**Six-axis hydraulic motion platform for a six-seat effects cinema**

**Who needs it, and why**
- City science centres, museums and leisure departments buy small effects cinemas by open tender. They need a moving floor for two banks of three seats.
- Their own fitters service it, so wear parts must follow public standards and come from more than one supplier.

**Volume and cost**
- 120 a year, at a works cost of 15,000 euros or less.

**Motion and load**
- Payload 2,500 kg. In a ride, six riders with seats weigh about 700 kg.
- Movement in all six axes: heave 160 mm or more, pitch and roll 17 degrees or more each, end to end.
- Drops and jolts at 170 mm/s vertically with riders aboard; 35 mm/s without end with the full payload.

**Place**
- Parked: within 1.6 x 2.5 m, deck no higher than 1.15 m.
- Dry mass 900 kg or less; it is carried in on trolleys under both ends.
- Hall at 10 to 30 °C, fine water spray from the effects, rides back to back for ten hours.
- Supply 380 V three-phase, 16 A; drive motor 3.75 kW.

**Interfaces**
- Each seat bank takes eight M10 bolts: two rows 750 mm apart, at 120 and 410 mm to each side of the middle. The banks stand 900 mm apart.
- Concrete floor, M16 anchors.

**Safety**
- A power cut or a burst hose must not let the deck fall.
- Staff can bring it down level without power within 40 s.

**Maker**
- A general machine builder with sheet-metal, machining, welding, sawing, painting and electronics shops. Foundries, forges, moulders, heat treaters and platers are within reach.

# The design

## Six movements under a low deck

Six stacked stages would have 1,150 / 6 = 192 mm of height each, hardly more than the heave itself, and the lowest would carry all the others. Six legs working in parallel between a floor frame and a deck need one layer only, and all six share the payload.

The ball centres lie in three pairs below and three above, turned by 60 degrees, 550 mm out and 60 mm to each side. A closed leg is 732 mm long and spans 446 mm horizontally. The stroke is 160 mm, of which the controller leaves 5 mm at each end. Heave is then √(887² − 446²) − √(737² − 446²) = 180 mm. In pitch the outermost joints lie 506 mm from the axis, so 10 degrees each way moves them 88 mm and just fits. In roll the single pair lies 550 mm out, and about 179 mm of travel there gives 18.8 degrees in all. A ring of 700 mm radius with the same stroke would reach only about 16.

## Between too weak and too slow

The payload and some 250 kg of deck put 2,750 × 9.81 / 6 / cos 37.6° = 5.7 kN on an average parked leg. The worst combination of strokes is estimated at 11.8 kN. With three riders in one bank a leg may even be pulled with about 1 kN, so each leg must hold both ways.

The motor's 3.75 kW gives about 38 L/min at 50 bar, and valves, hoses and seals take about 8 bar.

- A 50 mm bore pushes 1,963 mm² × 4.2 MPa = 8.2 kN: too weak.
- An 80 mm bore, on small standard valves that pass 32 L/min, moves the deck at 133 mm/s at most in a drop: too slow.
- A 63 mm bore pushes 13.1 kN and moves a leg at 34 mm/s, which is 39 mm/s of heave where the legs stand steepest.

At 63 bar a stalled leg pushes 19.6 kN. Two such legs tip a post with 2.9 kN·m, which is 107 MPa in the cross member below, of 235; lugs and welds are still to be worked out.

## Drops that the motor cannot pay for

Each valve passes 32 L/min, which moves a leg at 171 mm/s and the deck at 198 mm/s or more. Six valves draw 192 L/min; at 50 bar that is 16 kW. A bigger motor is ruled out, so a 20 L bladder accumulator stores the peaks. It gives an estimated 2.8 L between 63 and 40 bar, and a full drop takes 6 × 150 × 2,155 mm² = 1.9 L; a full jolt upward, on 3,117 mm², takes 2.8 L, less 0.5 from the pump. Even at 40 bar, less 18 bar of losses at this speed, 22 bar remain. Riders and deck, 950 kg, need 6 bar when level and, in the same proportion as the full payload, about 13 in the worst pose.

## Legs that can be opened and measured

Six legs keep step only with feedback, so a position sensor sits in each cap and its probe runs up the bored rod. With a welded cap its circlip would have to be set at the bottom of a 260 mm barrel. I therefore clamp a honed tube, 78 mm outside, between a square cap and head with four M12 tie rods. The hoop stress at 70 bar is 7 × 31.5 / 7.5 = 29 MPa. The 35 mm rod is C45, induction-hardened, ground and chromed, and runs in a bronze gland bush. The piston's hubs are the end stops.

## Ball joints that tilt far enough

Rod ends to ISO 12240-4 with a 30 mm bore are standard spares. A fork at each end of each leg would need 24 bored cheeks. One lug for each pair needs six plates, so the cost aim decides for lugs with overhung pins. A pin takes 19.6 kN × 34.5 mm = 676 N·m at the lug's face, which is 256 MPa of bending in hardened 42CrMo4. Cone spacers give the eye 17 degrees of tilt. The worst pose is estimated at 16.2, a thin margin: the tilt must be worked out with tolerances before release, and the controller must bar poses beyond 17.

## Frame and deck from sawn tube

At 120 a year, castings would need patterns and machining for shapes that box tube already has. Frame and deck are therefore sawn S235 tube, welded in jigs. The floor frame is 60 mm high throughout and lies flat, so leg loads pass straight into the floor. The three posts are as wide as the 120 mm cross members, and their sides stand over those tubes' walls.

The deck has a 70 × 70 × 3 rim and six ribs of 5 mm wall, two over each joint bracket. The middle ribs and eight stringers carry welded M10 bushes exactly under the seat bolts. The brackets are dowelled and bolted, so a damaged lug can be changed without welding.

## Holding without power

Counterbalance valves under the directional valves shut the oil in when power fails. Burst valves in both cylinder ports hold a leg whose hose fails, whether it is pushed or pulled.

For lowering, a guarded knob sends oil from the accumulator's reserve to the heads and opens a stop valve. Each cap then drains through its own 1 L/min regulator, so every leg runs in at 5.3 mm/s whatever its load, and a level deck stays level; a tilted one evens out as its legs reach their stops. Plain throttles would let the heaviest leg sink first.

## Oil, heat and hoses

The manifold stands in the middle of the ring. It is milled from aluminium, with seven valve stations on standard NG6 faces. The twelve leg hoses each cross to a far station, because a short direct hose could not keep its 90 mm bend radius while the leg swings.

The tank's back wall slants at 25 degrees to clear the legs. Filled to the glass it holds about 90 L. If the motor's whole 3.75 kW became heat, the 0.15 kW/K cooler would hold the oil 25 K over the room. Return peaks pass a 3 bar bypass straight to the tank.

The electrical box has welded corners and a foam-sealed lid against spray. Sensor leads hang in slack loops from the legs to the frame. Two stop channels cut the motor, the valves and the accumulator's shut-off together.

## Building and reaching it

Frame, deck and tank are welded and painted first. Tank, cooler, accumulator, pump set, valve block, filter and box then bolt onto the frame. The finished legs are pinned at the bottom and cradled in a jig, the deck comes down on stands, and the upper pins go in. Later, with the deck back on stands, a leg comes out by its two pins, hoses and plug. The tank's cover is on its back wall, under the deck, which is awkward for cleaning the strainer; I accept that because the suction hose then leaves straight toward the pump. A fitter who raises the deck for more room would kneel under a load that only oil holds up, so each leg has a steel prop: 205 mm of 60 mm box tube with one wall sawn off. The six are bolted inside the deck's side rims and are taken out while it is parked. With the deck raised level to the top and the motor isolated, they go over the rods from outside, each between the gland retainer and an 80 mm washer at the upper rod end, and drop between the tie rod nuts, which keep them from slipping off. The lowering knob then lets the legs in by 23 mm until all six props bear, with the deck 160 mm above its parked height. The estimated 11.8 kN on 604 mm² is 20 MPa. Props only push, so all six must be on and nobody may sit on the deck. Putting them on still takes an arm under a deck that only oil holds; that stays open until they have handles reaching past the deck's edge, not in the model yet. Before release they are to be load-tested with the full payload.

## Check against the brief

- **Payload:** to be tested. The legs push 13.1 kN each against an estimated 11.8; the deck is to be proof-loaded with 2,500 kg.
- **Range:** met; heave 180 mm (160 asked), pitch 20 degrees, roll 18.8 (17 each), and the six legs also give yaw, surge and sway.
- **Speed:** met by calculation; 198 mm/s in drops (170 asked), 39 mm/s without end (35). Full speed with 2,500 kg on a tilted deck is not available.
- **Size:** met; 1,405 × 2,260 mm over deck edge and drain cock, deck at 1,003 mm, within 1,600 × 2,500 and 1,150.
- **Mass:** estimated at 820 kg dry, of 900; the pieces add up to 806, hoses and leads to some 12. To be weighed. On end trolleys its side tubes see at most 820 × 9.81 × 2,180 / 4 / 29,000 = 151 MPa, of 235.
- **Supply:** met; a 3.75 kW motor drawing 8 A, with fan and 24 V supply under 3 more, of 16.
- **Heat:** at most 55 °C in a 30 °C hall, with a switch at 60. The cooler is rated at 60 L/min and must be checked at 38. A ten-hour run is to be tested.
- **Spray:** the box is designed to IP54; to be tested. Motor and fan still need a protection class.
- **Seats and floor:** met; sixteen M10 bushes, 120 and 410 mm from the middle across and 75 and 825 along, four anchor tabs with 18 mm holes.
- **Power cut and burst hose:** held by valves alone, with no mechanical brake; to be tested.
- **Lowering:** 155 / 5.3 = 29 s, of 40, by calculation; to be tested.
- **Spares:** rod ends, valves, cartridges and motor have standard faces. A second source for the stroke sensor, the seals and the guide rings is still open.
- **Cost:** not costed; parts and hours must be priced against 15,000 euros. Sawn tube, shared lugs, one small motor and bought standard hydraulics serve it.

design.py (build123d, millimetres) builds the pieces and their assembly, and ends with product, the parts list, where each made piece names the folder of its shop programs. Its other words: bodies: what moves as one, the first standing still; joins: how the copies of a body hold; joints: a tree, each at 0 in the pose drawn; after: joints that move first; stops: copies that meet at the end of a range; loops: pins that close a linkage; cables: drawn only; order: each copy with the way it comes from, and how far; show: about six seconds of the product at work; carries: the load of its use; yearly: how many are made in a year; spec: the ratings, loads, sizes and flows of such a product; drives: what moves each axis; tools: tool points with their payload; tolerances: datums, sizes and fits that matter, by piece. Part 1 of 4:

FILE: design.py
"""Six-axis hydraulic motion platform for a six-seat effects cinema, parked with all legs drawn in."""

import math
from collections import namedtuple

from build123d import *


Thread = namedtuple("Thread", "d pitch core stud", defaults=(0,))
Drilled = namedtuple("Drilled", "at along d depth thread tapped reamed spot", defaults=(None, 0, False, 0))
Tube = namedtuple("Tube", "w h wall")
Groove = namedtuple("Groove", "z width d")
HoseEnd = namedtuple("HoseEnd", "thread flats hose ferrule length reach", defaults=(0,))

M5, M8, M10, M12, M16 = Thread(5, 0.8, 4.2), Thread(8, 1.25, 6.8), Thread(10, 1.5, 8.5), Thread(12, 1.75, 10.2), Thread(16, 2, 14)
M6, M24 = Thread(6, 1, 5), Thread(24, 3, 21)
M12_PLUG, M16_FINE, M27_FINE = Thread(12, 1, 11, 9), Thread(16, 1.5, 14.5), Thread(27, 2, 25)
G14, G38, G12 = Thread(13.16, 1.337, 11.8, 12), Thread(16.66, 1.337, 15.25, 12), Thread(20.96, 1.814, 19, 14)  # ISO 228, studs to ISO 1179
G34, G114, G2 = Thread(26.44, 1.814, 24.5, 16), Thread(41.91, 2.309, 39.5, 20), Thread(59.61, 2.309, 57, 24)
SPOT_FACES, SPOT_DEPTH, MOUTH_CHAMFER = {M16_FINE: 24, G38: 28, G12: 34, G34: 38}, 1, 0.3  # sealing faces of the ports, to ISO 1179-1 and ISO 9974-1
UP, DOWN, RIGHT, LEFT, BACK, FRONT = (0, 0, 1), (0, 0, -1), (1, 0, 0), (-1, 0, 0), (0, 1, 0), (0, -1, 0)
ON_BASE = (Align.CENTER, Align.CENTER, Align.MIN)
UNDER = (Align.CENTER, Align.CENTER, Align.MAX)
DRILL_POINT = 0.3  # height of a 118 degree point, in diameters
LEAD_IN = 1

# ---- The ring of legs: three pairs of ball centres below, three above, turned by 60 degrees
RING_R, PAIR_HALF = 550, 60
LOW_Z, TOP_Z = 250, 830
LOW_PAIRS, TOP_PAIRS = (0, 120, 240), (60, 180, 300)
LEG_TOPS = ((300, 1), (60, -1), (60, 1), (180, -1), (180, 1), (300, -1))  # upper pair and side, legs 1 to 6
PORT_TURNS = (17, 17, 35, 11, 11, 35)  # the ports face into the ring, turned so far toward the leg's underside
ELBOW_TURNS = (15, -35, 90, 40, -20, -90)  # of the lower hose ends, from along the leg
STROKE, STROKE_MARGIN = 160, 5  # inside the margins that the controller keeps: 180 of heave, 20 degrees of pitch and 19 of roll
LEAN = math.degrees(math.atan2(RING_R / 2 - PAIR_HALF * math.sin(math.radians(60)), TOP_Z - LOW_Z))  # of the plane of a pair

# ---- Floor frame
BASE_W, BASE_L = 1330, 2260
END_TUBE, SIDE_TUBE, CROSS_TUBE = Tube(80, 60, 4), Tube(60, 60, 4), Tube(120, 60, 4)
POST_TUBE = Tube(CROSS_TUBE.w, CROSS_TUBE.w, 8)  # its sides stand over the cross member's walls, and the welds fill that tube's rounded corners
BASE_H = SIDE_TUBE.h
FOOT_R = 530  # centres of the joint brackets
CROSS_Y = FOOT_R * math.sin(math.radians(120))
CROSS_L = BASE_W - 2 * SIDE_TUBE.w
BEARER_Y = 245
RAIL_L = BASE_L / 2 - END_TUBE.w - CROSS_Y - CROSS_TUBE.w / 2
RAIL_Y = CROSS_Y + CROSS_TUBE.w / 2 + RAIL_L / 2
COOLER_RAIL_X = -480
PACK_Y, PACK_BOLT_Y = 800, 175  # centre line of motor and electrical box, and their bolts to each side
ANCHOR, ANCHOR_T, ANCHOR_HOLE, ANCHOR_Y = 70, 12, 18, 337  # for M16 floor anchors
FAR_ANCHOR_Y = 780  # the left rear one lies behind the accumulator, where a drill reaches it
BOLT_CLEAR, FRAME_CLEAR = 11, 12  # for M10; the wider holes meet the welded frame
LOCK_WASHER_T, COOLER_WASHER_T = 2.5, 3.4  # wedge lock washers to DIN 25201
BUSH_D, BUSH_L, BUSH_BEVEL = 18, 20, 2.5  # threaded bushes, welded into the top of the tubes and dressed flush

# ---- Deck
DECK_W, DECK_L, DECK_X, DECK_Z = 1400, 2100, -30, 930
DECK_TUBE, RIB_TUBE = Tube(70, 70, 3), Tube(70, 70, 5)
RIB_HALF = 75  # two ribs lie over each joint bracket
RIB_YS = [y + s * RIB_HALF for y in (-CROSS_Y, 0, CROSS_Y) for s in (-1, 1)]
RIB_L = DECK_W - 2 * DECK_TUBE.w
STRINGER_XS = (-410, -120, 120, 410)
STRINGER_L = DECK_L / 2 - 1.5 * DECK_TUBE.w - RIB_YS[-1]
STRINGER_Y = DECK_L / 2 - DECK_TUBE.w - STRINGER_L / 2
DECK_T, DECK_INSET = 3, 7
SEAT_PITCH, SEAT_CLEAR = 900, 14  # two banks of three seats face -y, one to each side of the ring's centre
SEAT_RIB_YS, SEAT_BOLT_Y = RIB_YS[2:4], SEAT_PITCH - RIB_HALF
SEAT_BOLTS = [(x, y) for y in (*SEAT_RIB_YS, -SEAT_BOLT_Y, SEAT_BOLT_Y) for x in STRINGER_XS]  # four feet a bank, two M10 a foot, into bushes in the tubes
PROP_L, PROP_WASHER_D, PROP_WASHER_T = 205, 80, 5  # a prop for each leg goes over its drawn-out rod, under the washer at the upper rod end
PROP_XS = ((RIB_YS[1] + RIB_YS[2]) / 2, (RIB_YS[3] + RIB_YS[4]) / 2, STRINGER_Y)  # stowed between the ribs, so far along each side of the deck

# ---- Joint brackets, the same above and below
FOOT_SIZE, FOOT_T, PAD_T, FOOT_BOLTS, FOOT_CORNER = (170, 200), 15, 15, (130, 160), 10
DOWEL_D, DOWEL_L, DOWEL_IN, DOWEL_PRESS = 10, 24, 10, 0.03
DOWELS, DOWEL_CLEARS = [(s * FOOT_BOLTS[0] / 2, 0) for s in (-1, 1)], (10.2, 10.5)  # the first places the foot, the second only clocks it
BALL_H = DECK_Z - PAD_T - FOOT_T - TOP_Z  # ball centres over the foot
POST_H = LOW_Z - BALL_H - FOOT_T - PAD_T - BASE_H
LUG_T, LUG_R = 25, 30
EYE_BORE, EYE_D, EYE_W, EYE_H, BALL_D, BALL_W = 30, 70, 25, 110, 50.8, 37  # rod end to ISO 12240-4, series K, with the CETOP thread
EYE_SHANK, EYE_COLLAR, EYE_COLLAR_H, EYE_THREAD, EYE_TILT = 40, 50, 15, 51, 17
SPACER_L, BALL_FACE = 16, 34.5
SPACER_SEAT, SPACER_SEAT_H, SPACER_PRESS = 36, 5, 0.06  # its spigot is pressed into the lug
SPACER_END = SPACER_L + SPACER_SEAT_H - 0.5
NIPPLE_D, NIPPLE_H, NIPPLE_TURN = 7, 9, 50  # grease nipple on the rim of the eye
LUG_OFFSET = BALL_W / 2 + SPACER_L + LUG_T / 2
LUG_ROOT = BALL_H / math.cos(math.radians(LEAN)) - LUG_OFFSET * math.tan(math.radians(LEAN))  # pins to root, in the mid plane
SPACER_OUTSIDE = [(BALL_FACE / 2, 0), (BALL_FACE / 2, 2), (22, 10), (22, SPACER_L), ((SPACER_SEAT + SPACER_PRESS) / 2, SPACER_L),
                  ((SPACER_SEAT + SPACER_PRESS) / 2, SPACER_END - 0.5), ((SPACER_SEAT + SPACER_PRESS) / 2 - 0.5, SPACER_END)]
SPACER_BORE = 30.2
PIN_D, PIN_GRIP = EYE_BORE - 0.04, BALL_W + SPACER_L + LUG_T
PIN_SHANK, PIN_L, PIN_HEAD, PIN_HEAD_D, PIN_FLATS = PIN_GRIP - 2, 116, 15, 40, 36
PIN_RELIEF = Groove(PIN_SHANK, 5, 20)
PIN_WASHER_T = 4

# ---- Cylinder, 63 bore and 35 rod; z runs from the lower ball centre to the upper
BORE, BARREL_D, BARREL_L = 63, 78, 260
BLOCK, BLOCK_R, TIE_PITCH, TIE_CLEAR = 100, 4, 72, 13
CAP_Z, CAP_H, HEAD_H, RETAINER_T = 138, 81, 55, 10
SPIGOT_D, SPIGOT_H = BORE - 0.08, 12
BARREL_Z = CAP_Z + CAP_H
HEAD_Z = BARREL_Z + BARREL_L
RETAINER_Z = HEAD_Z + HEAD_H
CORD, CORD_GROOVE, CORD_DEPTH = 3, 3.8, 2.4  # O-rings squeezed by a fifth
SPIGOT_GROOVE = Groove(3, CORD_GROOVE, BORE - 2 * CORD_DEPTH)
SPIGOT_OUTSIDE = [(SPIGOT_D / 2, 0), (SPIGOT_D / 2, SPIGOT_H - 2), (SPIGOT_D / 2 - 1, SPIGOT_H)]
PORT_X, CAP_PORT_Z, HEAD_PORT_Z = BLOCK / 2 - SPOT_DEPTH, 34, 16
CAP_DUCT_R, CAP_DUCT_D, HEAD_DUCT_R, HEAD_DUCT_D = 22.5, 9, 23, 7
STUD_DEPTH, WIRE_ROOM, LEAD_Z = 35, 20, 46  # the sensor's wires lie in a room between its head and the tail stud
SENSOR_D, SENSOR_H, SENSOR_Z, PROBE_D, NULL_ZONE, DEAD_ZONE = 28, 30, 56, 7, 30, 37  # in-cylinder transducer with a 28 f7 head
SENSOR_FACE = SENSOR_Z + SENSOR_H
SENSOR_CLIP = Groove(SENSOR_FACE, 1.3, 29.4)  # for a circlip to DIN 472
SOCKET_STUD, SOCKET_FLANGE, PLUG_D, PLUG_AXIS, PLUG_REACH = 10, 4, 15, 24, 30  # M12 connectors to IEC 61076-2-101
BURST_L, HEAD_BURST_L = 42, 28
TIE_DEPTH, TIE_IN, TIE_OUT, TIE_THREAD = 26, 20, 15, 22
TIE_L = TIE_IN + BARREL_L + HEAD_H + RETAINER_T + TIE_OUT
TIE_RELIEF_D, TIE_RELIEF_W = 9.6, 3
TIES = [(x * TIE_PITCH / 2, y * TIE_PITCH / 2) for x, y in ((1, 1), (-1, 1), (-1, -1), (1, -1))]
NUT_FLATS, JAM_H = 41, 13.5  # M27 x 2 nuts to ISO 8675
RELIEF_D, RELIEF_W = 24, 4  # run-out of the M27 x 2 threads
COLLAR_D, COLLAR_H, STUD_IN, STUD_OUT = 46, 8, 32, 70
ROD_BORE, ROD_PLAY, ROD_CHROME, ROD_CLEAR = 35, 0.06, 0.02, 36
ROD_D = round(ROD_BORE - ROD_PLAY - 2 * ROD_CHROME, 2)  # as ground; plated and polished, it keeps ROD_PLAY or more in the gland's H8 bore
GLAND_SEAT, GLAND_DEPTH, GLAND_L, GLAND_NOSE = 58, 25, 50, 50
GLAND_BODY = GLAND_DEPTH - 0.2
GLAND_Z = RETAINER_Z - GLAND_DEPTH
GLAND_GROOVE = Groove(5, CORD_GROOVE, GLAND_SEAT - 2 * CORD_DEPTH)
ROD_SEAL_GROOVE, WIPER_GROOVE = Groove(31, 7, 43), Groove(43, 5, 42)  # the long land below the seal runs in oil
WIPER_LAND, WIPER_H = 39, 8  # the wiper's lip stands out through this relief, as in ISO 6195
PISTON_D, PISTON_L, PISTON_BORE = 62.4, BARREL_L - 2 * SPIGOT_H - STROKE, 28
PISTON_Z = BARREL_Z + SPIGOT_H
HUB_D, HUB_LOW, HUB_HIGH, HUB_FLATS_L, PISTON_THREAD = 44, 12, 4, 10, 23  # the piston's hubs are the leg's stops
GUIDE_GROOVES, PISTON_GROOVE = (Groove(17, 15, 60), Groove(52, 15, 60)), Groove(38, 8, 53)
STATIC_GROOVE, STATIC_CORD = Groove(50, 2.8, 31.1), 2
ROD_Z, ROD_L, ROD_STUD = PISTON_Z + 1, 433, 66
ROD_NECK = PISTON_Z + PISTON_L - ROD_Z
LOCK_GROOVE, LOCK_SCREW_L = Groove(PISTON_Z + PISTON_THREAD - ROD_Z, 7, RELIEF_D), 16  # a set screw under the guide ring stands in it
LOCK_Z = PISTON_THREAD + LOCK_GROOVE.width / 2
ROD_FLATS, ROD_FLATS_L = 30, 16
MAGNET_D, MAGNET_H, MAGNET_BORE, MAGNET_Z, MAGNET_SPACER = 18, 8, 12, 23, 20
PROBE_L, PROBE_HOLE = NULL_ZONE + STROKE + MAGNET_H + DEAD_ZONE + 1, 15
PROBE_DEPTH = CAP_Z + SENSOR_FACE + PROBE_L - ROD_Z + 2
CLIP_GROOVE = Groove(1.8, 1.1, 19)  # for a circlip to DIN 472

# ---- Oil tank: a trapezium in plan, its back slanted to clear the legs
TANK_X, TANK_Y, TANK_W, TANK_SHORT, TANK_SLANT = -375, -1070, 980, 245, 25
TANK_T, TANK_FOOT_T, TANK_TOP, TANK_LIP = 3, 10, 320, 22
TANK_Z = BASE_H + TANK_FOOT_T
WALL_H = TANK_TOP - TANK_Z - 2 * TANK_T
TANK_FOOT, TAB_SIZE, TAB_REACH, TAB_XS = 36, (50, 110), 60, (-300, 320)
BAFFLE_AT, BAFFLE_L = 680, 440
COVER_AT, COVER_D, COVER_HOLE, COVER_PCD, COVER_SCREWS = 600, 200, 140, 174, 8  # along the back wall
COVER_Z, SUCTION_DROP = 110, 38  # the strainer stays 55 under the oil with the accumulator charged and the legs out
COVER_KEY = 10  # one screw is so many degrees out of step, so that the cover fits one way only
RING_T, GASKET_T, GASKET_SET, COVER_T = 15, 3, 2.4, 6
BOSS_D, BOSS_H, BOSS_PILOT, SUCTION_D, SUCTION_L, HEAT_STEM, HEAT_H = 42, 18, 36, 58, 48, 30, 40
STRAINER_D, STRAINER_L = 80, 112
WALL_BOSSES = {"dump": (60, 80), "heat": (340, 60), "bypass": (430, 70), "return": (850, 70), "leak": (940, 120),
               "filler": (1020, 214)}  # along the back wall, and up
SIDE_BOSSES = {"drain": (520, 13), "level": (590, 195)}  # from the front along the right wall, and up
DRAIN_NOTCH = 26  # the drain's bore is level with the tank's floor

# ---- Oil cooler between two blue brackets
COOLER_X, COOLER_Y, COOLER_L, COOLER_THREAD = -532, -876, 340, 26
BRACKET_W, BRACKET_H, BRACKET_FOOT, BRACKET_T, BRACKET_R = 200, 325, 64, 4, 8
BRACKET_BOLT_ZS, BRACKET_SLOT_X, BRACKET_SLOT_Y, BRACKET_SLOT_L = (83, 233), 66, 37, 28
CLEAT_L, CLEAT_FOOT, CLEAT_H, CLEAT_T = 72, 58, 30, 3
CORE_X, CORE_T, CORE_Z, CORE_H, HEADER_L = 22, 76, 28, 292, 46
COOLER_MOUTHS = (((CORE_X + CORE_T - 18, COOLER_L - HEADER_L / 2, CORE_Z + CORE_H), DOWN),  # inlet
                 ((CORE_X + CORE_T, COOLER_L - HEADER_L / 2, CORE_Z + 24), LEFT))  # outlet
FAN_AT, FAN_D, FAN_GUARD_H, FAN_MOTOR_D, FAN_MOTOR_H = (-CORE_X, COOLER_L / 2, CORE_Z + CORE_H / 2), 260, 45, 100, 70
FAN_PCD, FAN_FOOT, FAN_FOOT_T, FAN_THREAD = 295, 20, 3, 12

# ---- Motor and pump
MOTOR_X, MOTOR_Z, MOTOR_L, MOTOR_D = -70, 390, 335, 230
SHAFT_H, FEET_X, FEET_BOLTS, FEET_T = 112, -140, (140, 190), 14  # IEC 112M feet
FLANGE_D, FLANGE_PCD, FLANGE_PILOT, SHAFT_D, SHAFT_L = 250, 215, 180, 28, 60  # IEC FF215 flange
FLANGE_T, FLANGE_HOLE, MOTOR_ENTRY = 14, 14.5, (-45, 145, 10)
BELL_L, BELL_FLANGE, PUMP_PILOT, PUMP_BOLTS, PUMP_FLANGE = 120, 14, 82.55, 106.4, 10  # SAE A pump face
PUMP_SIZE, PUMP_SHAFT_D, PUMP_SHAFT_L, PUMP_PORT_X, PUMP_LEAK_X = (140, 130, 130), 19.05, 40, 65, 115
PUMP_NECK, PUMP_NECK_D, PUMP_FLUTE = 30, 84, 23  # a flute along each side lets its screw and key in
SHAFT_IN, MOTOR_KEY, PUMP_KEY = 40, 8, 4.76
STAND_T, STAND_TOP, STAND_L, STAND_BOLTS = 4, 290, 230, 170
STAND_H, PACK_SPAN = MOTOR_Z - SHAFT_H - BASE_H, 2 * (PACK_BOLT_Y + 20)

# ---- Valve block in the middle of the ring
MANIFOLD_X, MANIFOLD_SIZE, SADDLE_H, SADDLE_W, SADDLE_TOP, SADDLE_BOLTS = -30, (130, 380, 100), 80, 140, 410, 66
STATION_PITCH, STATION_LEGS = 50, (4, 2, 3, 6, 1, 5)  # the seventh station carries the lowering stop valve and the relief valve
STATION_YS = [(k - 3) * STATION_PITCH for k in range(7)]
NG6_SCREWS = ((-21.5, -15.5), (19, -16.25), (19, 16.25), (-21.5, 15.5))  # ISO 4401-03, from midway between P and T
NG6_AB, NG6_PT, NG6_HOLE = (-8.8, 8.7), 10.4, 7  # seen from above: A left, B right, P toward -y, T toward +y
WORK_PORT_Z, WORK_DUCT_D, P_GALLERY, T_GALLERY, GALLERY_D, GALLERY_SLANT = 80, 9, (-11, 58), (8, 22), 18, 9
MANIFOLD_BOLTS = (60, 250)
LOWERING_GALLERY, RESCUE_GALLERY, LOWERING_D = (-44, 18), (44, 18), 13  # a cartridge joins each A port to the first, and each B port to the second
CAVITY_THREAD, CAVITY_TAPPED, CAVITY_STEP = Thread(22.23, 1.814, 20.5, 12), 16, 24  # two-way cartridge cavity C-10-2, 7/8-14 UNF
CAVITY_SPOT, CAVITY_MOUTH, CAVITY_TAPER = 32, 23.9, 15  # its O-ring seat, to ISO 11926-1
NOSE_D, NOSE_DEPTH, NOSE_PILOT, NOSE_LEAD, NOSE_TAPER = 15.88, 33.5, 15.5, 18, 30  # its reamed land for the nose seal, with a lead-in beyond the gallery
CARTRIDGE_FLATS, CARTRIDGE_L, CARTRIDGE_CLEAR = 25.4, 32, 36
VALVE_SIZE, SANDWICH_H, VALVE_GRIP, VALVE_TOP = (70, 46, 48), 40, 42, 76
GAUGE_PORT = (-VALVE_SIZE[0] / 2, 0, 26)

# ---- Accumulator, lying on the two cross members behind the cooler, with its safety block in front
ACCU_X, ACCU_Y, ACCU_Z = -520, -170, 185  # face of its oil port
ACCU_D, ACCU_L, ACCU_DOME, ACCU_NECK, ACCU_NECK_D, GAS_CAP, GAS_CAP_D = 220, 885, 85, 100, 76, 58, 36
BAND_Y, BAND_W, BAND_T, CRADLE_W = 42, 30, 4, 120  # the band stands so far behind the middle of its cross member
CLAMP_FOOT, CLAMP_BOLTS, CLAMP_BOLT_Y = (150, 60, 4), 110, -30
SAFETY_W, SAFETY_L, ADAPTOR_L, COIL_D, COIL_H = 90, 110, 20, 38, 56
SAFETY_PORTS = [((SAFETY_W / 2, -50, -10), LEFT, G34), ((SAFETY_W / 2, -105, 15), LEFT, G38),  # to the manifold, to the tank
                ((-SAFETY_W / 2, -47, 0), RIGHT, G12), ((-SAFETY_W / 2, -103, 0), RIGHT, G14)]  # lowering valve, gauge
COIL_TOP = (0, -ADAPTOR_L - SAFETY_L / 2, SAFETY_W / 2 + COIL_H)
LOWERING_PORT, LOWERING_H, GUARD_D, GUARD_H = (0, 20, 22), 40, 48, 22

# ---- Return filter on its post
FILTER_X, FILTER_Z, FILTER_OUT, CAN_D, CAN_L = 84, 440, 72, 134, 180
FILTER_HEAD, FILTER_BOLT_ZS, CAN_THREAD = (100, 112, 60), (14, 46), Thread(38.1, 1.588, 36.5)  # 1 1/2-16 UN
FILTER_POST_H = FILTER_Z + FILTER_HEAD[2] + 12 - BASE_H

# ---- Electrical box; its own x runs to the left, y up, z toward the lid
BOX_X, BOX_SIZE, BOX_T, BOX_FOOT, BOX_FOOT_X, BOX_PAD = 420, (360, 340, 150), 1.5, (40, 6), 110, (30, 100)
LID_LIP, LID_GAP, LID_SCREW_YS, LID_SCREW_IN = 26, 0.3, (-120, 120), 12
LID_SEAL_W, LID_SEAL_T, LID_SEAL_SET = 8, 5, 3.3  # the rim squeezes it by a third
DIN_Y, DIN_L, DIN_SCREW_XS = 66, 320, (-150, 150)  # EN 60715 top-hat rail, 35 x 7.5, with 40 free over its devices
BOARD_SIZE, BOARD_Y, BOARD_LIFT = (300, 100, 1.6), -67, 10
BOARD_CORNER, BOARD_HOLE = 2, 3.2
PLUG_PITCH, PLUG_Y, PLUG_H = 23, 42, 18
SIGNAL_SOCKET, POWER_SOCKET, SOCKET_WALL = (12.8, 7.2, 9.2), (12, 8.6, 12), 1
BOARD_HOLES = [(3 * k * PLUG_PITCH, row * PLUG_Y) for k in range(-2, 3) for row in (-1, 1)]
VALVE_PLUG_XS = [-(k + 0.5) * PLUG_PITCH for k in range(6)]
SENSOR_PLUG_XS = [(k + 0.5) * PLUG_PITCH for k in range(6)]
TOP_PLUG_XS = {"supply": -115, "link": -23, "coil": 88, "heat": 115}
GLAND_Y = -152
VALVE_LEGS, SENSOR_LEGS = STATION_LEGS[::-1], (2, 1, 6, 5, 4, 3)  # the legs that these sockets serve
SIDE_GLANDS = {"motor": (16, -40, 60), "fan": (12, -72, 78), "heat": (12, -100, 52), "accumulator": (12, -110, 95)}  # thread, y, z
SIDE_PARTS = {"stop": (22, -15, 100), "mains": (25, -60, 60), "link": (16, -125, 55), "desk": (16, -100, 100)}
EARTH_AT, LID_EARTH_AT, BRACKET_EARTH_AT = (-162, 0), (60, -90), (-70, 66)
STUD_COLLAR, WELD_STUD_L, LUG_TONGUE_T, LUG_BARREL, STRAP_REACH = 2, 15, 1, (20, 0, 3), 70  # earth straps and their ring lugs
DEVICES = {"breaker": (-105, (72, 85, 70)), "supply": (-25, (63, 125, 113)), "relay": (35, (23, 100, 110)), "contactor": (95, (45, 125, 90)),
           "coil fuse": (60, (8, 62, 56)), "fuse": (123, (8, 62, 56)), "earth": (135, (12, 62, 48))}

# ---- Hose ends
LEG_END, LEG_ELBOW = HoseEnd(G38, 22, 21, 27, 88), HoseEnd(G38, 22, 21, 27, 85, 85)
PUMP_END, PUMP_ELBOW = HoseEnd(G12, 27, 24, 30, 90), HoseEnd(G12, 27, 24, 30, 85, 66)
RETURN_END, RETURN_ELBOW = HoseEnd(G34, 32, 28, 34, 90), HoseEnd(G34, 32, 28, 34, 90, 95)
SUCTION_END, LEAK_END = HoseEnd(G114, 50, 42, 50, 100), HoseEnd(G34, 32, 21, 27, 88)
ACCU_END, ACCU_ELBOW = HoseEnd(G34, 32, 27, 34, 90), HoseEnd(G34, 32, 27, 34, 90, 90)
RESCUE_END, RESCUE_ELBOW = HoseEnd(G38, 22, 13, 19, 80), HoseEnd(G38, 22, 13, 19, 75, 64)
CHECK_L, BYPASS_L = 55, 65
PUMP_ELBOW_TURN, COOLER_ELBOW_TURN, FILTER_ELBOW_TURN = 25, 135, 60  # the elbows lead their hoses away from the swinging legs


def sin(angle):
    return math.sin(math.radians(angle))


def cos(angle):
    return math.cos(math.radians(angle))


def tan(angle):
    return math.tan(math.radians(angle))


def grid(x, y):
    return [(i * x / 2, j * y / 2) for i, j in ((-1, -1), (1, -1), (1, 1), (-1, 1))]


def circle_of(d, count, start=0):
    return [(d / 2 * cos(start + k * 360 / count), d / 2 * sin(start + k * 360 / count)) for k in range(count)]


def tank_depth(x):
    """From the tank's front to the outside of its back wall, x from its left side."""
    return TANK_SHORT + x * tan(TANK_SLANT)


def round_bar(d, z0, z1, edge=LEAD_IN):
    return [(d / 2 - edge, z0), (d / 2, z0 + edge), (d / 2, z1 - edge), (d / 2 - edge, z1)]


def round_bore(d, z0, z1, edge=0.5):
    return [(d / 2 + edge, z0), (d / 2, z0 + edge), (d / 2, z1 - edge), (d / 2 + edge, z1)]


# ---- Outlines of the turned pieces, as (radius, z)
ROD_OUTSIDE = [
    (M27_FINE.d / 2 - 1.5, 0), (M27_FINE.d / 2, 1.5), (M27_FINE.d / 2, LOCK_GROOVE.z + LOCK_GROOVE.width),
    (PISTON_BORE / 2 - 0.02, LOCK_GROOVE.z + LOCK_GROOVE.width + 2), (PISTON_BORE / 2 - 0.02, ROD_NECK), (ROD_D / 2 - 0.7, ROD_NECK), (ROD_D / 2, ROD_NECK + 2),
    (ROD_D / 2, ROD_L - ROD_STUD - 2), (ROD_D / 2 - 1, ROD_L - ROD_STUD), (M27_FINE.d / 2, ROD_L - ROD_STUD),
    (M27_FINE.d / 2, ROD_L - 1.5), (M27_FINE.d / 2 - 1.5, ROD_L)]
ROD_RELIEFS = (LOCK_GROOVE, Groove(ROD_L - ROD_STUD, RELIEF_W, RELIEF_D))
STUD_OUTSIDE = [
    (M27_FINE.d / 2 - 1.5, -STUD_OUT), (M27_FINE.d / 2, 1.5 - STUD_OUT), (M27_FINE.d / 2, -COLLAR_H),
    *round_bar(COLLAR_D, -COLLAR_H, 0, 0.5), (M27_FINE.d / 2, 0), (M27_FINE.d / 2, STUD_IN - 1.5), (M27_FINE.d / 2 - 1.5, STUD_IN)]
STUD_RELIEFS = (Groove(-COLLAR_H - RELIEF_W, RELIEF_W, RELIEF_D), Groove(0, RELIEF_W, RELIEF_D))
TIE_RELIEFS = (Groove(TIE_THREAD, TIE_RELIEF_W, TIE_RELIEF_D), Groove(TIE_L - TIE_THREAD - TIE_RELIEF_W, TIE_RELIEF_W, TIE_RELIEF_D))
PIN_OUTSIDE = [
    (PIN_HEAD_D / 2 - 2.5, -PIN_HEAD), (PIN_HEAD_D / 2, 1.5 - PIN_HEAD), (PIN_HEAD_D / 2, -4), (BALL_FACE / 2, -1), (BALL_FACE / 2, 0),
    (PIN_D / 2, 0), (PIN_D / 2, PIN_SHANK - 1), (PIN_D / 2 - 1, PIN_SHANK), (M24.d / 2, PIN_SHANK), (M24.d / 2, PIN_L - 2), (M24.d / 2 - 2, PIN_L)]
GLAND_OUTSIDE = [
    (GLAND_SEAT / 2 - 1, 0), (GLAND_SEAT / 2 - 0.03, 1.5), (GLAND_SEAT / 2 - 0.03, GLAND_BODY),
    (GLAND_NOSE / 2, GLAND_BODY), (GLAND_NOSE / 2, GLAND_L - 1), (GLAND_NOSE / 2 - 1, GLAND_L)]
HEAD_INSIDE = [
    *round_bore(ROD_CLEAR, -SPIGOT_H, 0)[:2], (ROD_CLEAR / 2, HEAD_H - GLAND_DEPTH), (GLAND_SEAT / 2, HEAD_H - GLAND_DEPTH),
    (GLAND_SEAT / 2, HEAD_H - 2), (GLAND_SEAT / 2 + 1, HEAD_H)]
GLAND_INSIDE = [*round_bore(ROD_BORE, 0, GLAND_L)[:2], (ROD_BORE / 2, WIPER_GROOVE.z + 1), (WIPER_LAND / 2, WIPER_GROOVE.z + 1), (WIPER_LAND / 2, GLAND_L)]
PISTON_OUTSIDE = [*round_bar(HUB_D, 0, HUB_LOW, 0.5)[:2], (HUB_D / 2, HUB_LOW), *round_bar(PISTON_D, HUB_LOW, PISTON_L - HUB_HIGH),
                  (HUB_D / 2, PISTON_L - HUB_HIGH), *round_bar(HUB_D, 0, PISTON_L, 0.5)[2:]]
PISTON_INSIDE = [(M27_FINE.d / 2, 0), (M27_FINE.d / 2, PISTON_THREAD), (PISTON_BORE / 2, PISTON_THREAD), *round_bore(PISTON_BORE, 0, PISTON_L)[2:]]
SENSOR_POCKET = [(SENSOR_D / 2, SENSOR_Z), (SENSOR_D / 2, CAP_H + SPIGOT_H - 2.5), (SENSOR_D / 2 + 1, CAP_H + SPIGOT_H)]
MAGNET_POCKET = [*round_bore(MAGNET_D, 0, MAGNET_H, 0.3)[:2], (MAGNET_D / 2, MAGNET_Z + MAGNET_H)]
BARREL_INSIDE = [(BORE / 2 + 1, 0), (BORE / 2, 2.5), (BORE / 2, BARREL_L - 2.5), (BORE / 2 + 1, BARREL_L)]
SUCTION_OUTSIDE = [(SUCTION_D / 2 - 1, 0), (SUCTION_D / 2, 1), (SUCTION_D / 2, SUCTION_L / 2), (SUCTION_D / 2 + 2.5, SUCTION_L / 2),
                   (SUCTION_D / 2 + 2.5, SUCTION_L - 1), (SUCTION_D / 2 + 1.5, SUCTION_L)]
BUSH_OUTSIDE = [*round_bar(BUSH_D, -BUSH_L, 0)[:2], *round_bar(BUSH_D, -BUSH_L, 0, BUSH_BEVEL)[2:]]
CAVITY = [(CAVITY_SPOT / 2, -2 * SPOT_DEPTH), (CAVITY_SPOT / 2, 0), (CAVITY_MOUTH / 2, 0), (CAVITY_THREAD.d / 2, (CAVITY_MOUTH - CAVITY_THREAD.d) / 2 / tan(CAVITY_TAPER)),
          (CAVITY_THREAD.d / 2, CAVITY_TAPPED), (CAVITY_THREAD.core / 2, CAVITY_TAPPED), (CAVITY_THREAD.core / 2, CAVITY_STEP), (NOSE_LEAD / 2, CAVITY_STEP),
          (NOSE_D / 2, CAVITY_STEP + (NOSE_LEAD - NOSE_D) / 2 / tan(NOSE_TAPER)), (NOSE_D / 2, NOSE_DEPTH)]
BOSS_OUTSIDE = [(BOSS_PILOT / 2, -TANK_T), (BOSS_PILOT / 2, 0), (BOSS_D / 2, 0), (BOSS_D / 2, BOSS_H - 1), (BOSS_D / 2 - 1, BOSS_H)]


# ---- Drilled holes, as (mouth, direction, diameter, depth, thread, depth of thread)
def port(at, along, thread, tapped, duct_d=0, duct_depth=0):
    """Its chamfered mouth lies in a spot face, on which the fitting's seal bears."""
    hole = [Drilled(at, along, thread.core, tapped + 4, thread, tapped, spot=SPOT_FACES[thread])]
    return hole + [Drilled(at, along, duct_d, duct_depth)] if duct_d else hole


def bush_holes(spots, height=BASE_H):
    return [Drilled((x, y, height / 2), DOWN, BUSH_D + 0.1, 8) for x, y in spots]


CAP_HOLES = [
    *[Drilled((x, y, CAP_H), DOWN, M12.core, TIE_DEPTH + 6, M12, TIE_DEPTH) for x, y in TIES],
    Drilled((CAP_DUCT_R, 0, CAP_H + SPIGOT_H), DOWN, CAP_DUCT_D, CAP_H + SPIGOT_H - CAP_PORT_Z),
    *port((PORT_X, 0, CAP_PORT_Z), LEFT, G38, 14, 10, PORT_X - CAP_DUCT_R + 2),
    *port((-PORT_X, 0, LEAD_Z), RIGHT, M16_FINE, 14, 12, PORT_X - WIRE_ROOM / 2 + 3)]
PROBE_BORE = [Drilled((0, 0, MAGNET_Z + MAGNET_H), UP, PROBE_HOLE, PROBE_DEPTH - MAGNET_Z - MAGNET_H)]  # from the floor of the magnet's pocket
PISTON_HOLES = [Drilled((PISTON_D / 2, 0, LOCK_Z), LEFT, M6.core, 24, M6, 21)]
HEAD_HOLES = [
    *[Drilled((x, y, 0), UP, TIE_CLEAR, HEAD_H + 1) for x, y in TIES],
    Drilled((HEAD_DUCT_R, 0, -SPIGOT_H), UP, HEAD_DUCT_D, SPIGOT_H + HEAD_PORT_Z),
    *port((PORT_X, 0, HEAD_PORT_Z), LEFT, G38, 14, 9, PORT_X - HEAD_DUCT_R)]
PAD_HOLES = [Drilled((x, y, PAD_T), DOWN, M12.core, PAD_T + 6, M12, PAD_T + 4) for x, y in grid(*FOOT_BOLTS)]
DOWEL_HOLES = [Drilled((x, y, PAD_T), DOWN, DOWEL_D - DOWEL_PRESS, DOWEL_IN + 0.5, reamed=True) for x, y in DOWELS]  # reamed after welding
FOOT_HOLES = [
    *[Drilled((x, y, FOOT_T), DOWN, 13.5, FOOT_T + 1) for x, y in grid(*FOOT_BOLTS)],
    *[Drilled((x, y, FOOT_T), DOWN, d, FOOT_T + 1) for (x, y), d in zip(DOWELS, DOWEL_CLEARS)]]
COVER_SPOTS = circle_of(COVER_PCD, 1, COVER_KEY) + circle_of(COVER_PCD, COVER_SCREWS)[1:]
RING_HOLES = [Drilled((x, y, RING_T), DOWN, M8.core, RING_T + 5, M8, RING_T + 3) for x, y in COVER_SPOTS]
SEAT_RIB_HOLES = bush_holes([(x, 0) for x in STRINGER_XS], RIB_TUBE.h)
SEAT_STRINGER_HOLES = bush_holes([(SEAT_BOLT_Y - STRINGER_Y, 0)], DECK_TUBE.h)
DECK_SIDE_HOLES = [Drilled((x, DECK_TUBE.w / 2, 0), FRONT, BUSH_D + 0.1, 8) for x in PROP_XS]  # in the inner wall, for the stowed props
PUMP_PORTS = [((PUMP_PORT_X, 0, PUMP_SIZE[2] / 2), DOWN, G12), ((PUMP_LEAK_X, 0, PUMP_SIZE[2] / 2), DOWN, G38),  # outlet, case drain
              ((PUMP_PORT_X, 0, -PUMP_SIZE[2] / 2), UP, G114)]  # inlet
FAN_HOLES = [(-CORE_X, FAN_AT[1] + y, FAN_AT[2] + z) for y, z in circle_of(FAN_PCD, 4, 45)]
TAB_YS = [TANK_Y + tank_depth(x - TANK_X) + TAB_REACH for x in TAB_XS]
CLEAT_X = COOLER_X + BRACKET_SLOT_X
CLEAT_YS = (COOLER_Y - BRACKET_SLOT_Y, COOLER_Y + COOLER_L + BRACKET_SLOT_Y)
NEAR_CROSS_HOLES = bush_holes([(CLEAT_X, CLEAT_YS[1] + CROSS_Y), (TAB_XS[1], TAB_YS[1] + CROSS_Y)])
CROSS_HOLES = bush_holes([(ACCU_X + s * CLAMP_BOLTS / 2, BAND_Y + CLAMP_BOLT_Y) for s in (-1, 1)])
BEARER_HOLES = bush_holes([(MANIFOLD_X + s * SADDLE_BOLTS / 2, 0) for s in (-1, 1)])
PACK_RAIL_HOLES = bush_holes([(PACK_Y - RAIL_Y + s * PACK_BOLT_Y, 0) for s in (-1, 1)])
TANK_RAIL_HOLES = bush_holes([(TAB_YS[0] + RAIL_Y, 0)])
COOLER_RAIL_HOLES = bush_holes([(CLEAT_YS[0] + RAIL_Y, COOLER_RAIL_X - CLEAT_X)])
FILTER_POST_HOLES = [  # the screws go in through the wider holes in the back wall
    Drilled((FILTER_Z + z - BASE_H - FILTER_POST_H / 2, 0, s * SIDE_TUBE.h / 2), (0, 0, -s), d, 8) for z in FILTER_BOLT_ZS for s, d in ((1, 9), (-1, 16))]
MANIFOLD_W, MANIFOLD_L, MANIFOLD_H = MANIFOLD_SIZE
SIDE_PORT_X, END_PORT_Y = MANIFOLD_W / 2 - SPOT_DEPTH, MANIFOLD_L / 2 - SPOT_DEPTH
CAVITIES = [(x, y, SPOT_DEPTH) for y in STATION_YS for x, _ in (LOWERING_GALLERY, RESCUE_GALLERY)]
MANIFOLD_HOLES = [
    *[Drilled((x, y + dy, MANIFOLD_H), DOWN, M5.core, 15, M5, 11) for y in STATION_YS for x, dy in NG6_SCREWS],
    *[Drilled((x, y, MANIFOLD_H), DOWN, NG6_HOLE, MANIFOLD_H - WORK_PORT_Z) for y in STATION_YS for x in NG6_AB],
    *[hole for y in STATION_YS for s in (-1, 1) for hole in port((s * SIDE_PORT_X, y, WORK_PORT_Z), (-s, 0, 0), G38, 14, WORK_DUCT_D, round(SIDE_PORT_X - NG6_AB[1]))],
    *[Drilled(point, UP, d, depth) for point in CAVITIES for d, depth in ((NOSE_PILOT, NOSE_DEPTH + 1.5), (NG6_HOLE, WORK_PORT_Z - 3))],
    *[Drilled((x, y, 0), UP, M8.core, 20, M8, 15) for x, y in grid(*MANIFOLD_BOLTS)]]
GALLERY_HOLES = [  # drilled from both ends; the two narrow ones meet in the middle station's cavities
    *[hole for (x, z), s, thread in ((P_GALLERY, -1, G34), (P_GALLERY, 1, G12), (T_GALLERY, -1, G34), (T_GALLERY, 1, G34))
      for hole in port((x, s * END_PORT_Y, z), (0, -s, 0), thread, thread.stud + 2, GALLERY_D, END_PORT_Y + 1)],
    *[hole for x, z in (LOWERING_GALLERY, RESCUE_GALLERY) for s in (-1, 1)
      for hole in port((x, s * END_PORT_Y, z), (0, -s, 0), G38, G38.stud + 2, LOWERING_D, END_PORT_Y - 7.5)],
    *[Drilled((0, y + s * NG6_PT, MANIFOLD_H), (s * sin(GALLERY_SLANT), 0, -cos(GALLERY_SLANT)), NG6_HOLE, MANIFOLD_H - z - 2)
      for y in STATION_YS for s, z in ((-1, P_GALLERY[1]), (1, T_GALLERY[1]))]]


# ---- Sketches and features that several pieces share
def outline(points, plane=Plane.XY):
    with BuildSketch(plane) as sketch:
        Polygon(*points, align=None)
    return sketch.sketch


def half_section(outside, inside=None):
    return outline(outside + (inside or [(0, outside[0][1]), (0, outside[-1][1])])[::-1], Plane.XZ)


def hexagon(flats, z=0):
    with BuildSketch(Plane.XY.offset(z)) as sketch:
        RegularPolygon(flats / 2, 6, major_radius=False)
    return sketch.sketch


def cut_groove(groove, to_d):
    r0, r1, z0, z1 = groove.d / 2, to_d / 2, groove.z, groove.z + groove.width
    revolve(outline([(r0, z0), (r1, z0), (r1, z1), (r0, z1)], Plane.XZ), Axis.Z, mode=Mode.SUBTRACT)


def peg(at, along, d, length, mode=Mode.ADD):
    with Locations(Plane(at, z_dir=along)):
        Cylinder(d / 2, length, align=ON_BASE, mode=mode)


def drill(holes):
    for hole in holes:
        r, mouth = hole.d / 2, hole.thread.d / 2 if hole.thread else hole.d / 2
        steps = [(mouth, hole.tapped), (r, hole.tapped)] if hole.thread else []
        face = [(0, -2 * SPOT_DEPTH), (hole.spot / 2, -2 * SPOT_DEPTH), (hole.spot / 2, 0), (mouth + MOUTH_CHAMFER, 0), (mouth, MOUTH_CHAMFER)]
        section = outline([*(face if hole.spot else [(0, -1), (mouth, -1)]), *steps, (r, hole.depth), (0, hole.depth + DRILL_POINT * hole.d)], Plane.XZ)
        revolve(Plane(hole.at, z_dir=hole.along).location * section, Axis(hole.at, hole.along), mode=Mode.SUBTRACT)


def strip(path, t):
    """Section of a folded strip along this centre line, with inner radii of one thickness."""
    points = [Vector(p) for p in path]
    ways = [(b - a).normalized() for a, b in zip(points, points[1:])]
    sides = [Vector(-way.Y, way.X) * t / 2 for way in ways]
    sides = [sides[0], *(a + b for a, b in zip(sides, sides[1:])), sides[-1]]
    with BuildSketch() as sketch:
        Polygon(*(p - s for p, s in zip(points, sides)), *[p + s for p, s in zip(points, sides)][::-1], align=None)
        for point, side, before, after in zip(points[1:], sides[1:], ways, ways[1:]):
            inward = side * before.cross(after).Z
            fillet(sketch.vertices().sort_by_distance(point + inward)[0], t)
            fillet(sketch.vertices().sort_by_distance(point - inward)[0], 2 * t)
    return sketch.sketch


def hat(top, height, span, t):
    x, z0, z1 = top / 2 - t / 2, t / 2, height - t / 2
    return Plane.YZ * strip([(-span / 2, z0), (-x, z0), (-x, z1), (x, z1), (x, z0), (span / 2, z0)], t)


def fold_tray(corners, t, height, open_side=None):
    """A flat floor with these corners, and a wall folded up from each edge but the open one."""
    extrude(outline(corners), t, dir=UP)
    points = [Vector(p) for p in corners]
    ways = [(b - a).normalized() for a, b in zip(points, points[1:] + points[:1])]
    with BuildSketch() as bend:
        with Locations((0, 2 * t)):
            Circle(2 * t)
            Circle(t, mode=Mode.SUBTRACT)
        Rectangle(2 * t, 2 * t, align=Align.MIN, mode=Mode.INTERSECT)
    for k, (start, way) in enumerate(zip(points, ways)):
        if k == open_side:
            continue
        after = (k + 1) % len(points)
        length = (points[after] - start).length
        ears = [0 if j == open_side else t * tan(way.get_angle(ways[j]) / 2) - 0.3 for j in ((k - 1) % len(points), after)]
        plane = Plane(start, x_dir=way.cross(Vector(UP)), z_dir=-way)
        extrude(plane * bend.sketch, length, dir=way)
        extrude(outline([(t, 2 * t), (2 * t, 2 * t), (2 * t, height), (t, height)], plane.offset(ears[0])), length + sum(ears), dir=way)


def box_tube(tube, length, mitre=0, holes=()):
    """Box section along x, of this length on its centre line; mitred ends leave the -y side longer."""
    with BuildPart() as part:
        with BuildSketch(Plane.YZ):
            RectangleRounded(tube.w, tube.h, 2 * tube.wall)
            RectangleRounded(tube.w - 2 * tube.wall, tube.h - 2 * tube.wall, tube.wall, mode=Mode.SUBTRACT)
        extrude(amount=length / 2 + tube.w * tan(mitre), both=True)
        if mitre:
            for s in (-1, 1):
                split(bisect_by=Plane((s * length / 2, 0, 0), z_dir=(s * cos(mitre), sin(mitre), 0)), keep=Keep.BOTTOM)
        drill(holes)
    return part.part


def plate(size, t, corner, holes=(), d=0):
    with BuildPart() as part:
        with BuildSketch():
            RectangleRounded(*size, corner)
            for spot in holes:
                with Locations(spot):
                    Circle(d / 2, mode=Mode.SUBTRACT)
        extrude(amount=t)
    return part.part


def turned(outside, inside=None):
    with BuildPart() as part:
        revolve(half_section(outside, inside), Axis.Z)
    return part.part


# ---- Floor frame
END_MITRE = math.degrees(math.atan2(SIDE_TUBE.w, END_TUBE.w))


def make_base_end():
    return box_tube(END_TUBE, BASE_W - SIDE_TUBE.w, END_MITRE)


def make_base_side():
    return box_tube(SIDE_TUBE, BASE_L - END_TUBE.w, 90 - END_MITRE)


def make_cross_member():
    return box_tube(CROSS_TUBE, CROSS_L, holes=CROSS_HOLES)


def make_near_cross_member():
    return box_tube(CROSS_TUBE, CROSS_L, holes=NEAR_CROSS_HOLES)


def make_bearer():
    return box_tube(SIDE_TUBE, CROSS_L, holes=BEARER_HOLES)


def make_pack_rail():
    return box_tube(SIDE_TUBE, RAIL_L, holes=PACK_RAIL_HOLES)


def make_tank_rail():
    return box_tube(SIDE_TUBE, RAIL_L, holes=TANK_RAIL_HOLES)


def make_cooler_rail():
    return box_tube(CROSS_TUBE, RAIL_L, holes=COOLER_RAIL_HOLES)


def make_joint_post():
    return box_tube(POST_TUBE, POST_H)


def make_filter_post():
    return box_tube(SIDE_TUBE, FILTER_POST_H, holes=FILTER_POST_HOLES)


def make_weld_bush():
    return turned(BUSH_OUTSIDE, [(M10.d / 2, -BUSH_L), (M10.d / 2, 0)])


def make_anchor_tab():
    return plate((ANCHOR, ANCHOR), ANCHOR_T, 3, [(0, 0)], ANCHOR_HOLE)


# ---- Deck
def make_deck_end():
    return box_tube(DECK_TUBE, DECK_W - DECK_TUBE.w, 45)


def make_deck_side():
    return box_tube(DECK_TUBE, DECK_L - DECK_TUBE.w, 45, DECK_SIDE_HOLES)


def make_deck_rib():
    return box_tube(RIB_TUBE, RIB_L)


def make_seat_rib():
    return box_tube(RIB_TUBE, RIB_L, holes=SEAT_RIB_HOLES)


def make_seat_stringer():
    return box_tube(DECK_TUBE, STRINGER_L, holes=SEAT_STRINGER_HOLES)


def make_deck_sheet():
    return plate((DECK_W - 2 * DECK_INSET, DECK_L - 2 * DECK_INSET), DECK_T, 5, SEAT_BOLTS, SEAT_CLEAR)


def make_leg_prop():
    """Box tube with one wall sawn off, so that it goes over a drawn-out rod"""
    with BuildPart() as part:
        add(box_tube(SIDE_TUBE, PROP_L, holes=[Drilled((0, 0, -SIDE_TUBE.h / 2), UP, FRAME_CLEAR, 8)]))
        with Locations((0, 0, SIDE_TUBE.h / 2 - 2 * SIDE_TUBE.wall)):
            Box(2 * PROP_L, 2 * SIDE_TUBE.w, SIDE_TUBE.h, align=ON_BASE, mode=Mode.SUBTRACT)
    return part.part


def make_prop_washer():
    return turned(round_bar(PROP_WASHER_D, 0, PROP_WASHER_T), round_bore(M27_FINE.d + 1, 0, PROP_WASHER_T))


# ---- Ball joints
def bracket_plate(t, holes):
    with BuildPart() as part:
        with BuildSketch():
            RectangleRounded(*FOOT_SIZE, FOOT_CORNER)
        extrude(amount=t)
        drill(holes)
    return part.part


def make_joint_pad():
    return bracket_plate(PAD_T, PAD_HOLES + DOWEL_HOLES)


def make_lug_foot():
    return bracket_plate(FOOT_T, FOOT_HOLES)


def make_lug():
    """Carries the two pins of a pair; its root is cut at the slant at which the pair leans."""
    with BuildPart() as part:
        with BuildSketch() as sketch:
            with Locations((0, LUG_R)):
                Rectangle(2 * (PAIR_HALF + LUG_R), LUG_R + LUG_ROOT + LUG_T, align=(Align.CENTER, Align.MAX))
            fillet(sketch.vertices().group_by(Axis.Y)[-1], LUG_R)
        extrude(amount=LUG_T / 2, both=True)
        split(bisect_by=Plane((0, -LUG_ROOT, 0), z_dir=(0, cos(LEAN), sin(LEAN))))
        with Locations((-PAIR_HALF, 0, LUG_T / 2), (PAIR_HALF, 0, LUG_T / 2)):
            CounterBoreHole(EYE_BORE / 2, SPACER_SEAT / 2, SPACER_SEAT_H)
        mouths = part.edges().filter_by(GeomType.CIRCLE).filter_by(lambda e: e.is_closed).group_by(Axis.Z)
        chamfer(mouths[-1] + mouths[-2].group_by(SortBy.RADIUS)[0], LEAD_IN / 2)
    return part.part


def make_joint_pin():
    with BuildPart() as part:
        revolve(half_section(PIN_OUTSIDE), Axis.Z)
        cut_groove(PIN_RELIEF, M24.d + 1)
        with BuildSketch(Plane.XY.offset(-PIN_HEAD)):
            Circle(PIN_HEAD_D)
            RegularPolygon(PIN_FLATS / 2, 6, major_radius=False, mode=Mode.SUBTRACT)
        extrude(amount=PIN_HEAD, mode=Mode.SUBTRACT)
    return part.part


def make_cone_spacer():
    return turned(SPACER_OUTSIDE, round_bore(SPACER_BORE, 0, SPACER_END))  # lets the rod end tilt


def make_rod_end():
    with BuildPart() as part:
        revolve(half_section([(EYE_W / 2, 26), (EYE_SHANK / 2 - 2, 42), (EYE_SHANK / 2, EYE_H - EYE_COLLAR_H - 5),
                              (EYE_COLLAR / 2, EYE_H - EYE_COLLAR_H), (EYE_COLLAR / 2, EYE_H)]), Axis.Z)
        Box(EYE_COLLAR, NUT_FLATS, 2 * EYE_H, mode=Mode.INTERSECT)
        revolve(Rot(Y=90) * half_section(round_bar(EYE_D, -EYE_W / 2, EYE_W / 2, 2)), Axis.X)
        nipple = Vector(0, sin(NIPPLE_TURN), cos(NIPPLE_TURN))
        extrude(Plane(nipple * (EYE_D / 2 - 1), z_dir=nipple) * hexagon(NIPPLE_D), NIPPLE_H / 2)
        peg(nipple * (EYE_D / 2 - 1), nipple, NIPPLE_D - 2, NIPPLE_H + 1)
        Sphere(BALL_D / 2 + 0.03, rotation=(0, 90, 0), mode=Mode.SUBTRACT)
        peg((0, 0, EYE_H), DOWN, M27_FINE.d, EYE_THREAD, Mode.SUBTRACT)
    return part.part

def make_rod_end_ball():
    with BuildPart() as part:
        Sphere(BALL_D / 2)
        Box(EYE_D, EYE_D, BALL_W, mode=Mode.INTERSECT)
        Hole(EYE_BORE / 2)
    return part.part


# ---- Cylinder
def make_cylinder_cap():
    with BuildPart() as part:
        with BuildSketch():
            RectangleRounded(BLOCK, BLOCK, BLOCK_R)
        extrude(amount=CAP_H)
        revolve(half_section([(r, CAP_H + z) for r, z in SPIGOT_OUTSIDE]), Axis.Z)
        cut_groove(SPIGOT_GROOVE._replace(z=CAP_H + SPIGOT_GROOVE.z), BORE)
        Hole(WIRE_ROOM / 2)
        drill([Drilled((0, 0, 0), UP, M27_FINE.core, STUD_DEPTH + 4, M27_FINE, STUD_DEPTH)])  # for the tail stud
        revolve(half_section(SENSOR_POCKET), Axis.Z, mode=Mode.SUBTRACT)  # for the stroke sensor
        cut_groove(SENSOR_CLIP, SENSOR_D - 1)
        drill(CAP_HOLES)
    return part.part


def make_cylinder_head():
    with BuildPart() as part:
        with BuildSketch():
            RectangleRounded(BLOCK, BLOCK, BLOCK_R)
        extrude(amount=HEAD_H)
        revolve(half_section([(r, -z) for r, z in SPIGOT_OUTSIDE]), Axis.Z)
        cut_groove(SPIGOT_GROOVE._replace(z=-SPIGOT_GROOVE.z - CORD_GROOVE), BORE)
        revolve(half_section(HEAD_INSIDE), Axis.Z, mode=Mode.SUBTRACT)
        drill(HEAD_HOLES)
    return part.part


def make_gland_retainer():
    with BuildPart() as part:
        with BuildSketch():
            RectangleRounded(BLOCK, BLOCK, BLOCK_R)
            Circle(GLAND_NOSE / 2 + 0.5, mode=Mode.SUBTRACT)
            with Locations(*TIES):
                Circle(TIE_CLEAR / 2, mode=Mode.SUBTRACT)
        extrude(amount=RETAINER_T)
    return part.part


def make_cylinder_barrel():
    return turned(round_bar(BARREL_D, 0, BARREL_L, 0.5), BARREL_INSIDE)


def make_tie_rod():
    with BuildPart() as part:
        revolve(half_section(round_bar(M12.d, 0, TIE_L, 1.2)), Axis.Z)
        for relief in TIE_RELIEFS:
            cut_groove(relief, M12.d + 1)
    return part.part


def make_tail_stud():
    """Screws into the cap and carries the lower rod end"""
    with BuildPart() as part:
        revolve(half_section(STUD_OUTSIDE), Axis.Z)
        for relief in STUD_RELIEFS:
            cut_groove(relief, M27_FINE.d + 1)
        Box(2 * COLLAR_D, NUT_FLATS, 2 * STUD_OUT, mode=Mode.INTERSECT)
    return part.part


def make_gland_bush():
    with BuildPart() as part:
        revolve(half_section(GLAND_OUTSIDE, GLAND_INSIDE), Axis.Z)
        cut_groove(GLAND_GROOVE, GLAND_SEAT + 1)
        for groove in (ROD_SEAL_GROOVE, WIPER_GROOVE):
            cut_groove(groove, ROD_BORE - 1)
    return part.part


def make_piston():
    """Screws onto the rod, up to its shoulder"""
    with BuildPart() as part:
        revolve(half_section(PISTON_OUTSIDE, PISTON_INSIDE), Axis.Z)
        for groove in (*GUIDE_GROOVES, PISTON_GROOVE):
            cut_groove(groove, BORE)
        cut_groove(STATIC_GROOVE, PISTON_BORE - 1)
        with Locations(*[(0, s * (NUT_FLATS + HUB_D) / 2, 0) for s in (-1, 1)]):
            Box(HUB_D, HUB_D, HUB_FLATS_L, align=ON_BASE, mode=Mode.SUBTRACT)  # spanner flats
        drill(PISTON_HOLES)
    return part.part


def make_piston_rod():
    with BuildPart() as part:
        revolve(half_section(ROD_OUTSIDE), Axis.Z)
        for relief in ROD_RELIEFS:
            cut_groove(relief, M27_FINE.d + 1)
        drill(PROBE_BORE)
        revolve(half_section(MAGNET_POCKET), Axis.Z, mode=Mode.SUBTRACT)
        cut_groove(CLIP_GROOVE, MAGNET_D - 1)
        with Locations(*[(0, s * (ROD_FLATS + ROD_D) / 2, ROD_L - ROD_STUD) for s in (-1, 1)]):
            Box(ROD_D, ROD_D, ROD_FLATS_L, align=UNDER, mode=Mode.SUBTRACT)  # spanner flats
    return part.part


def o_ring(bore, cord):
    with BuildPart() as part:
        Torus((bore + cord) / 2, cord / 2)
    return part.part


def make_piston_seal():
    r0, r1, w = PISTON_GROOVE.d / 2, BORE / 2 + 0.8, PISTON_GROOVE.width
    return turned([(r1 - 2, 0.6), (r1, 2.6), (r1, w - 2.6), (r1 - 2, w - 0.6)], [(r0, 0.6), (r0, w - 0.6)])


def make_guide_ring():
    groove = GUIDE_GROOVES[0]
    with BuildPart() as part:
        revolve(half_section(round_bar(BORE - 0.06, 0.1, groove.width - 0.1, 0.3), [(groove.d / 2, 0.1), (groove.d / 2, groove.width - 0.1)]), Axis.Z, 356)
    return part.part


def make_rod_seal():
    r0, r1, w = ROD_D / 2, ROD_SEAL_GROOVE.d / 2, ROD_SEAL_GROOVE.width
    return turned([(r1 - 0.5, 0.4), (r1 + 0.3, 1.5), (r1, w)], [(r0 + 0.5, 0.4), (r0 - 0.4, 1.5), (r0 + 0.1, w)])


def make_wiper():
    r0, r1, neck, w = ROD_D / 2, WIPER_GROOVE.d / 2, WIPER_LAND / 2 - 0.2, WIPER_GROOVE.width
    return turned([(r1, 0.3), (r1 + 0.2, w - 0.3), (neck, w - 0.3), (neck, WIPER_H - 1.5), (r0 + 0.4, WIPER_H)], [(r0 + 0.8, 0.3), (r0 + 0.6, w), (r0 - 0.4, WIPER_H)])


def make_stroke_sensor():
    return turned([*round_bar(SENSOR_D - 0.04, 0, SENSOR_H, 0.5), (PROBE_D / 2, SENSOR_H), *round_bar(PROBE_D, 0, SENSOR_H + PROBE_L)[2:]])


def circlip(groove, width):
    r, z0, z1 = groove.d / 2, groove.z + 0.05, groove.z + groove.width - 0.05
    with BuildPart() as part:
        revolve(half_section([(r, z0), (r, z1)], [(r - width, z0), (r - width, z1)]), Axis.Z, 310)
    return part.part


def m12_nose(point):
    peg(point, UP, M12_PLUG.d, M12_PLUG.stud + 1)


def make_sensor_socket():
    """The contact carrier on the sensor's wires is drawn through the cap's cross hole, and clicks in once the socket is tight"""
    with BuildPart() as part:
        add(screw_in(M16_FINE._replace(stud=SOCKET_STUD), 19, SOCKET_FLANGE))
        m12_nose((0, 0, SOCKET_FLANGE))
    return part.part


def make_device_plug():
    """Moulded onto its lead, which leaves toward +x"""
    with BuildPart() as part:
        revolve(half_section(round_bar(PLUG_D, 1, PLUG_AXIS + PLUG_D / 2)), Axis.Z)
        peg((0, 0, PLUG_AXIS), RIGHT, PLUG_D - 4, PLUG_REACH)
        peg((0, 0, 1), UP, M12_PLUG.d, M12_PLUG.stud + 2, Mode.SUBTRACT)
    return part.part


# ---- Oil tank
def tank_plan(inset):
    """Corners of the tank seen from above, so far inside its outer faces."""
    x0, x1, back = inset, TANK_W - inset, inset / cos(TANK_SLANT)
    return [(x0, inset), (x1, inset), (x1, tank_depth(x1) - back), (x0, tank_depth(x0) - back)]


BACK_L = (TANK_W - 2 * TANK_T - TANK_T * sin(TANK_SLANT)) / cos(TANK_SLANT)


def make_tank_shell():
    mid = TANK_T / 2
    path = [(mid, tank_depth(0) + 1), (mid, mid), (TANK_W - mid, mid), (TANK_W - mid, tank_depth(TANK_W - TANK_T) - 1)]
    with BuildPart() as part:
        extrude(strip(path, TANK_T), WALL_H, dir=UP)
        for y, z in SIDE_BOSSES.values():
            peg((TANK_W, y, z), LEFT, BOSS_PILOT + 0.5, TANK_T, Mode.SUBTRACT)
    return part.part


def make_tank_back():
    with BuildPart() as part:
        with BuildSketch():
            Rectangle(BACK_L, WALL_H, align=Align.MIN)
            with Locations((BACK_L - COVER_AT, COVER_Z)):
                Circle(COVER_HOLE / 2, mode=Mode.SUBTRACT)
            with Locations(*[(BACK_L - along, z) for along, z in WALL_BOSSES.values()]):
                Circle(BOSS_PILOT / 2 + 0.25, mode=Mode.SUBTRACT)
        extrude(amount=-TANK_T)
    return part.part
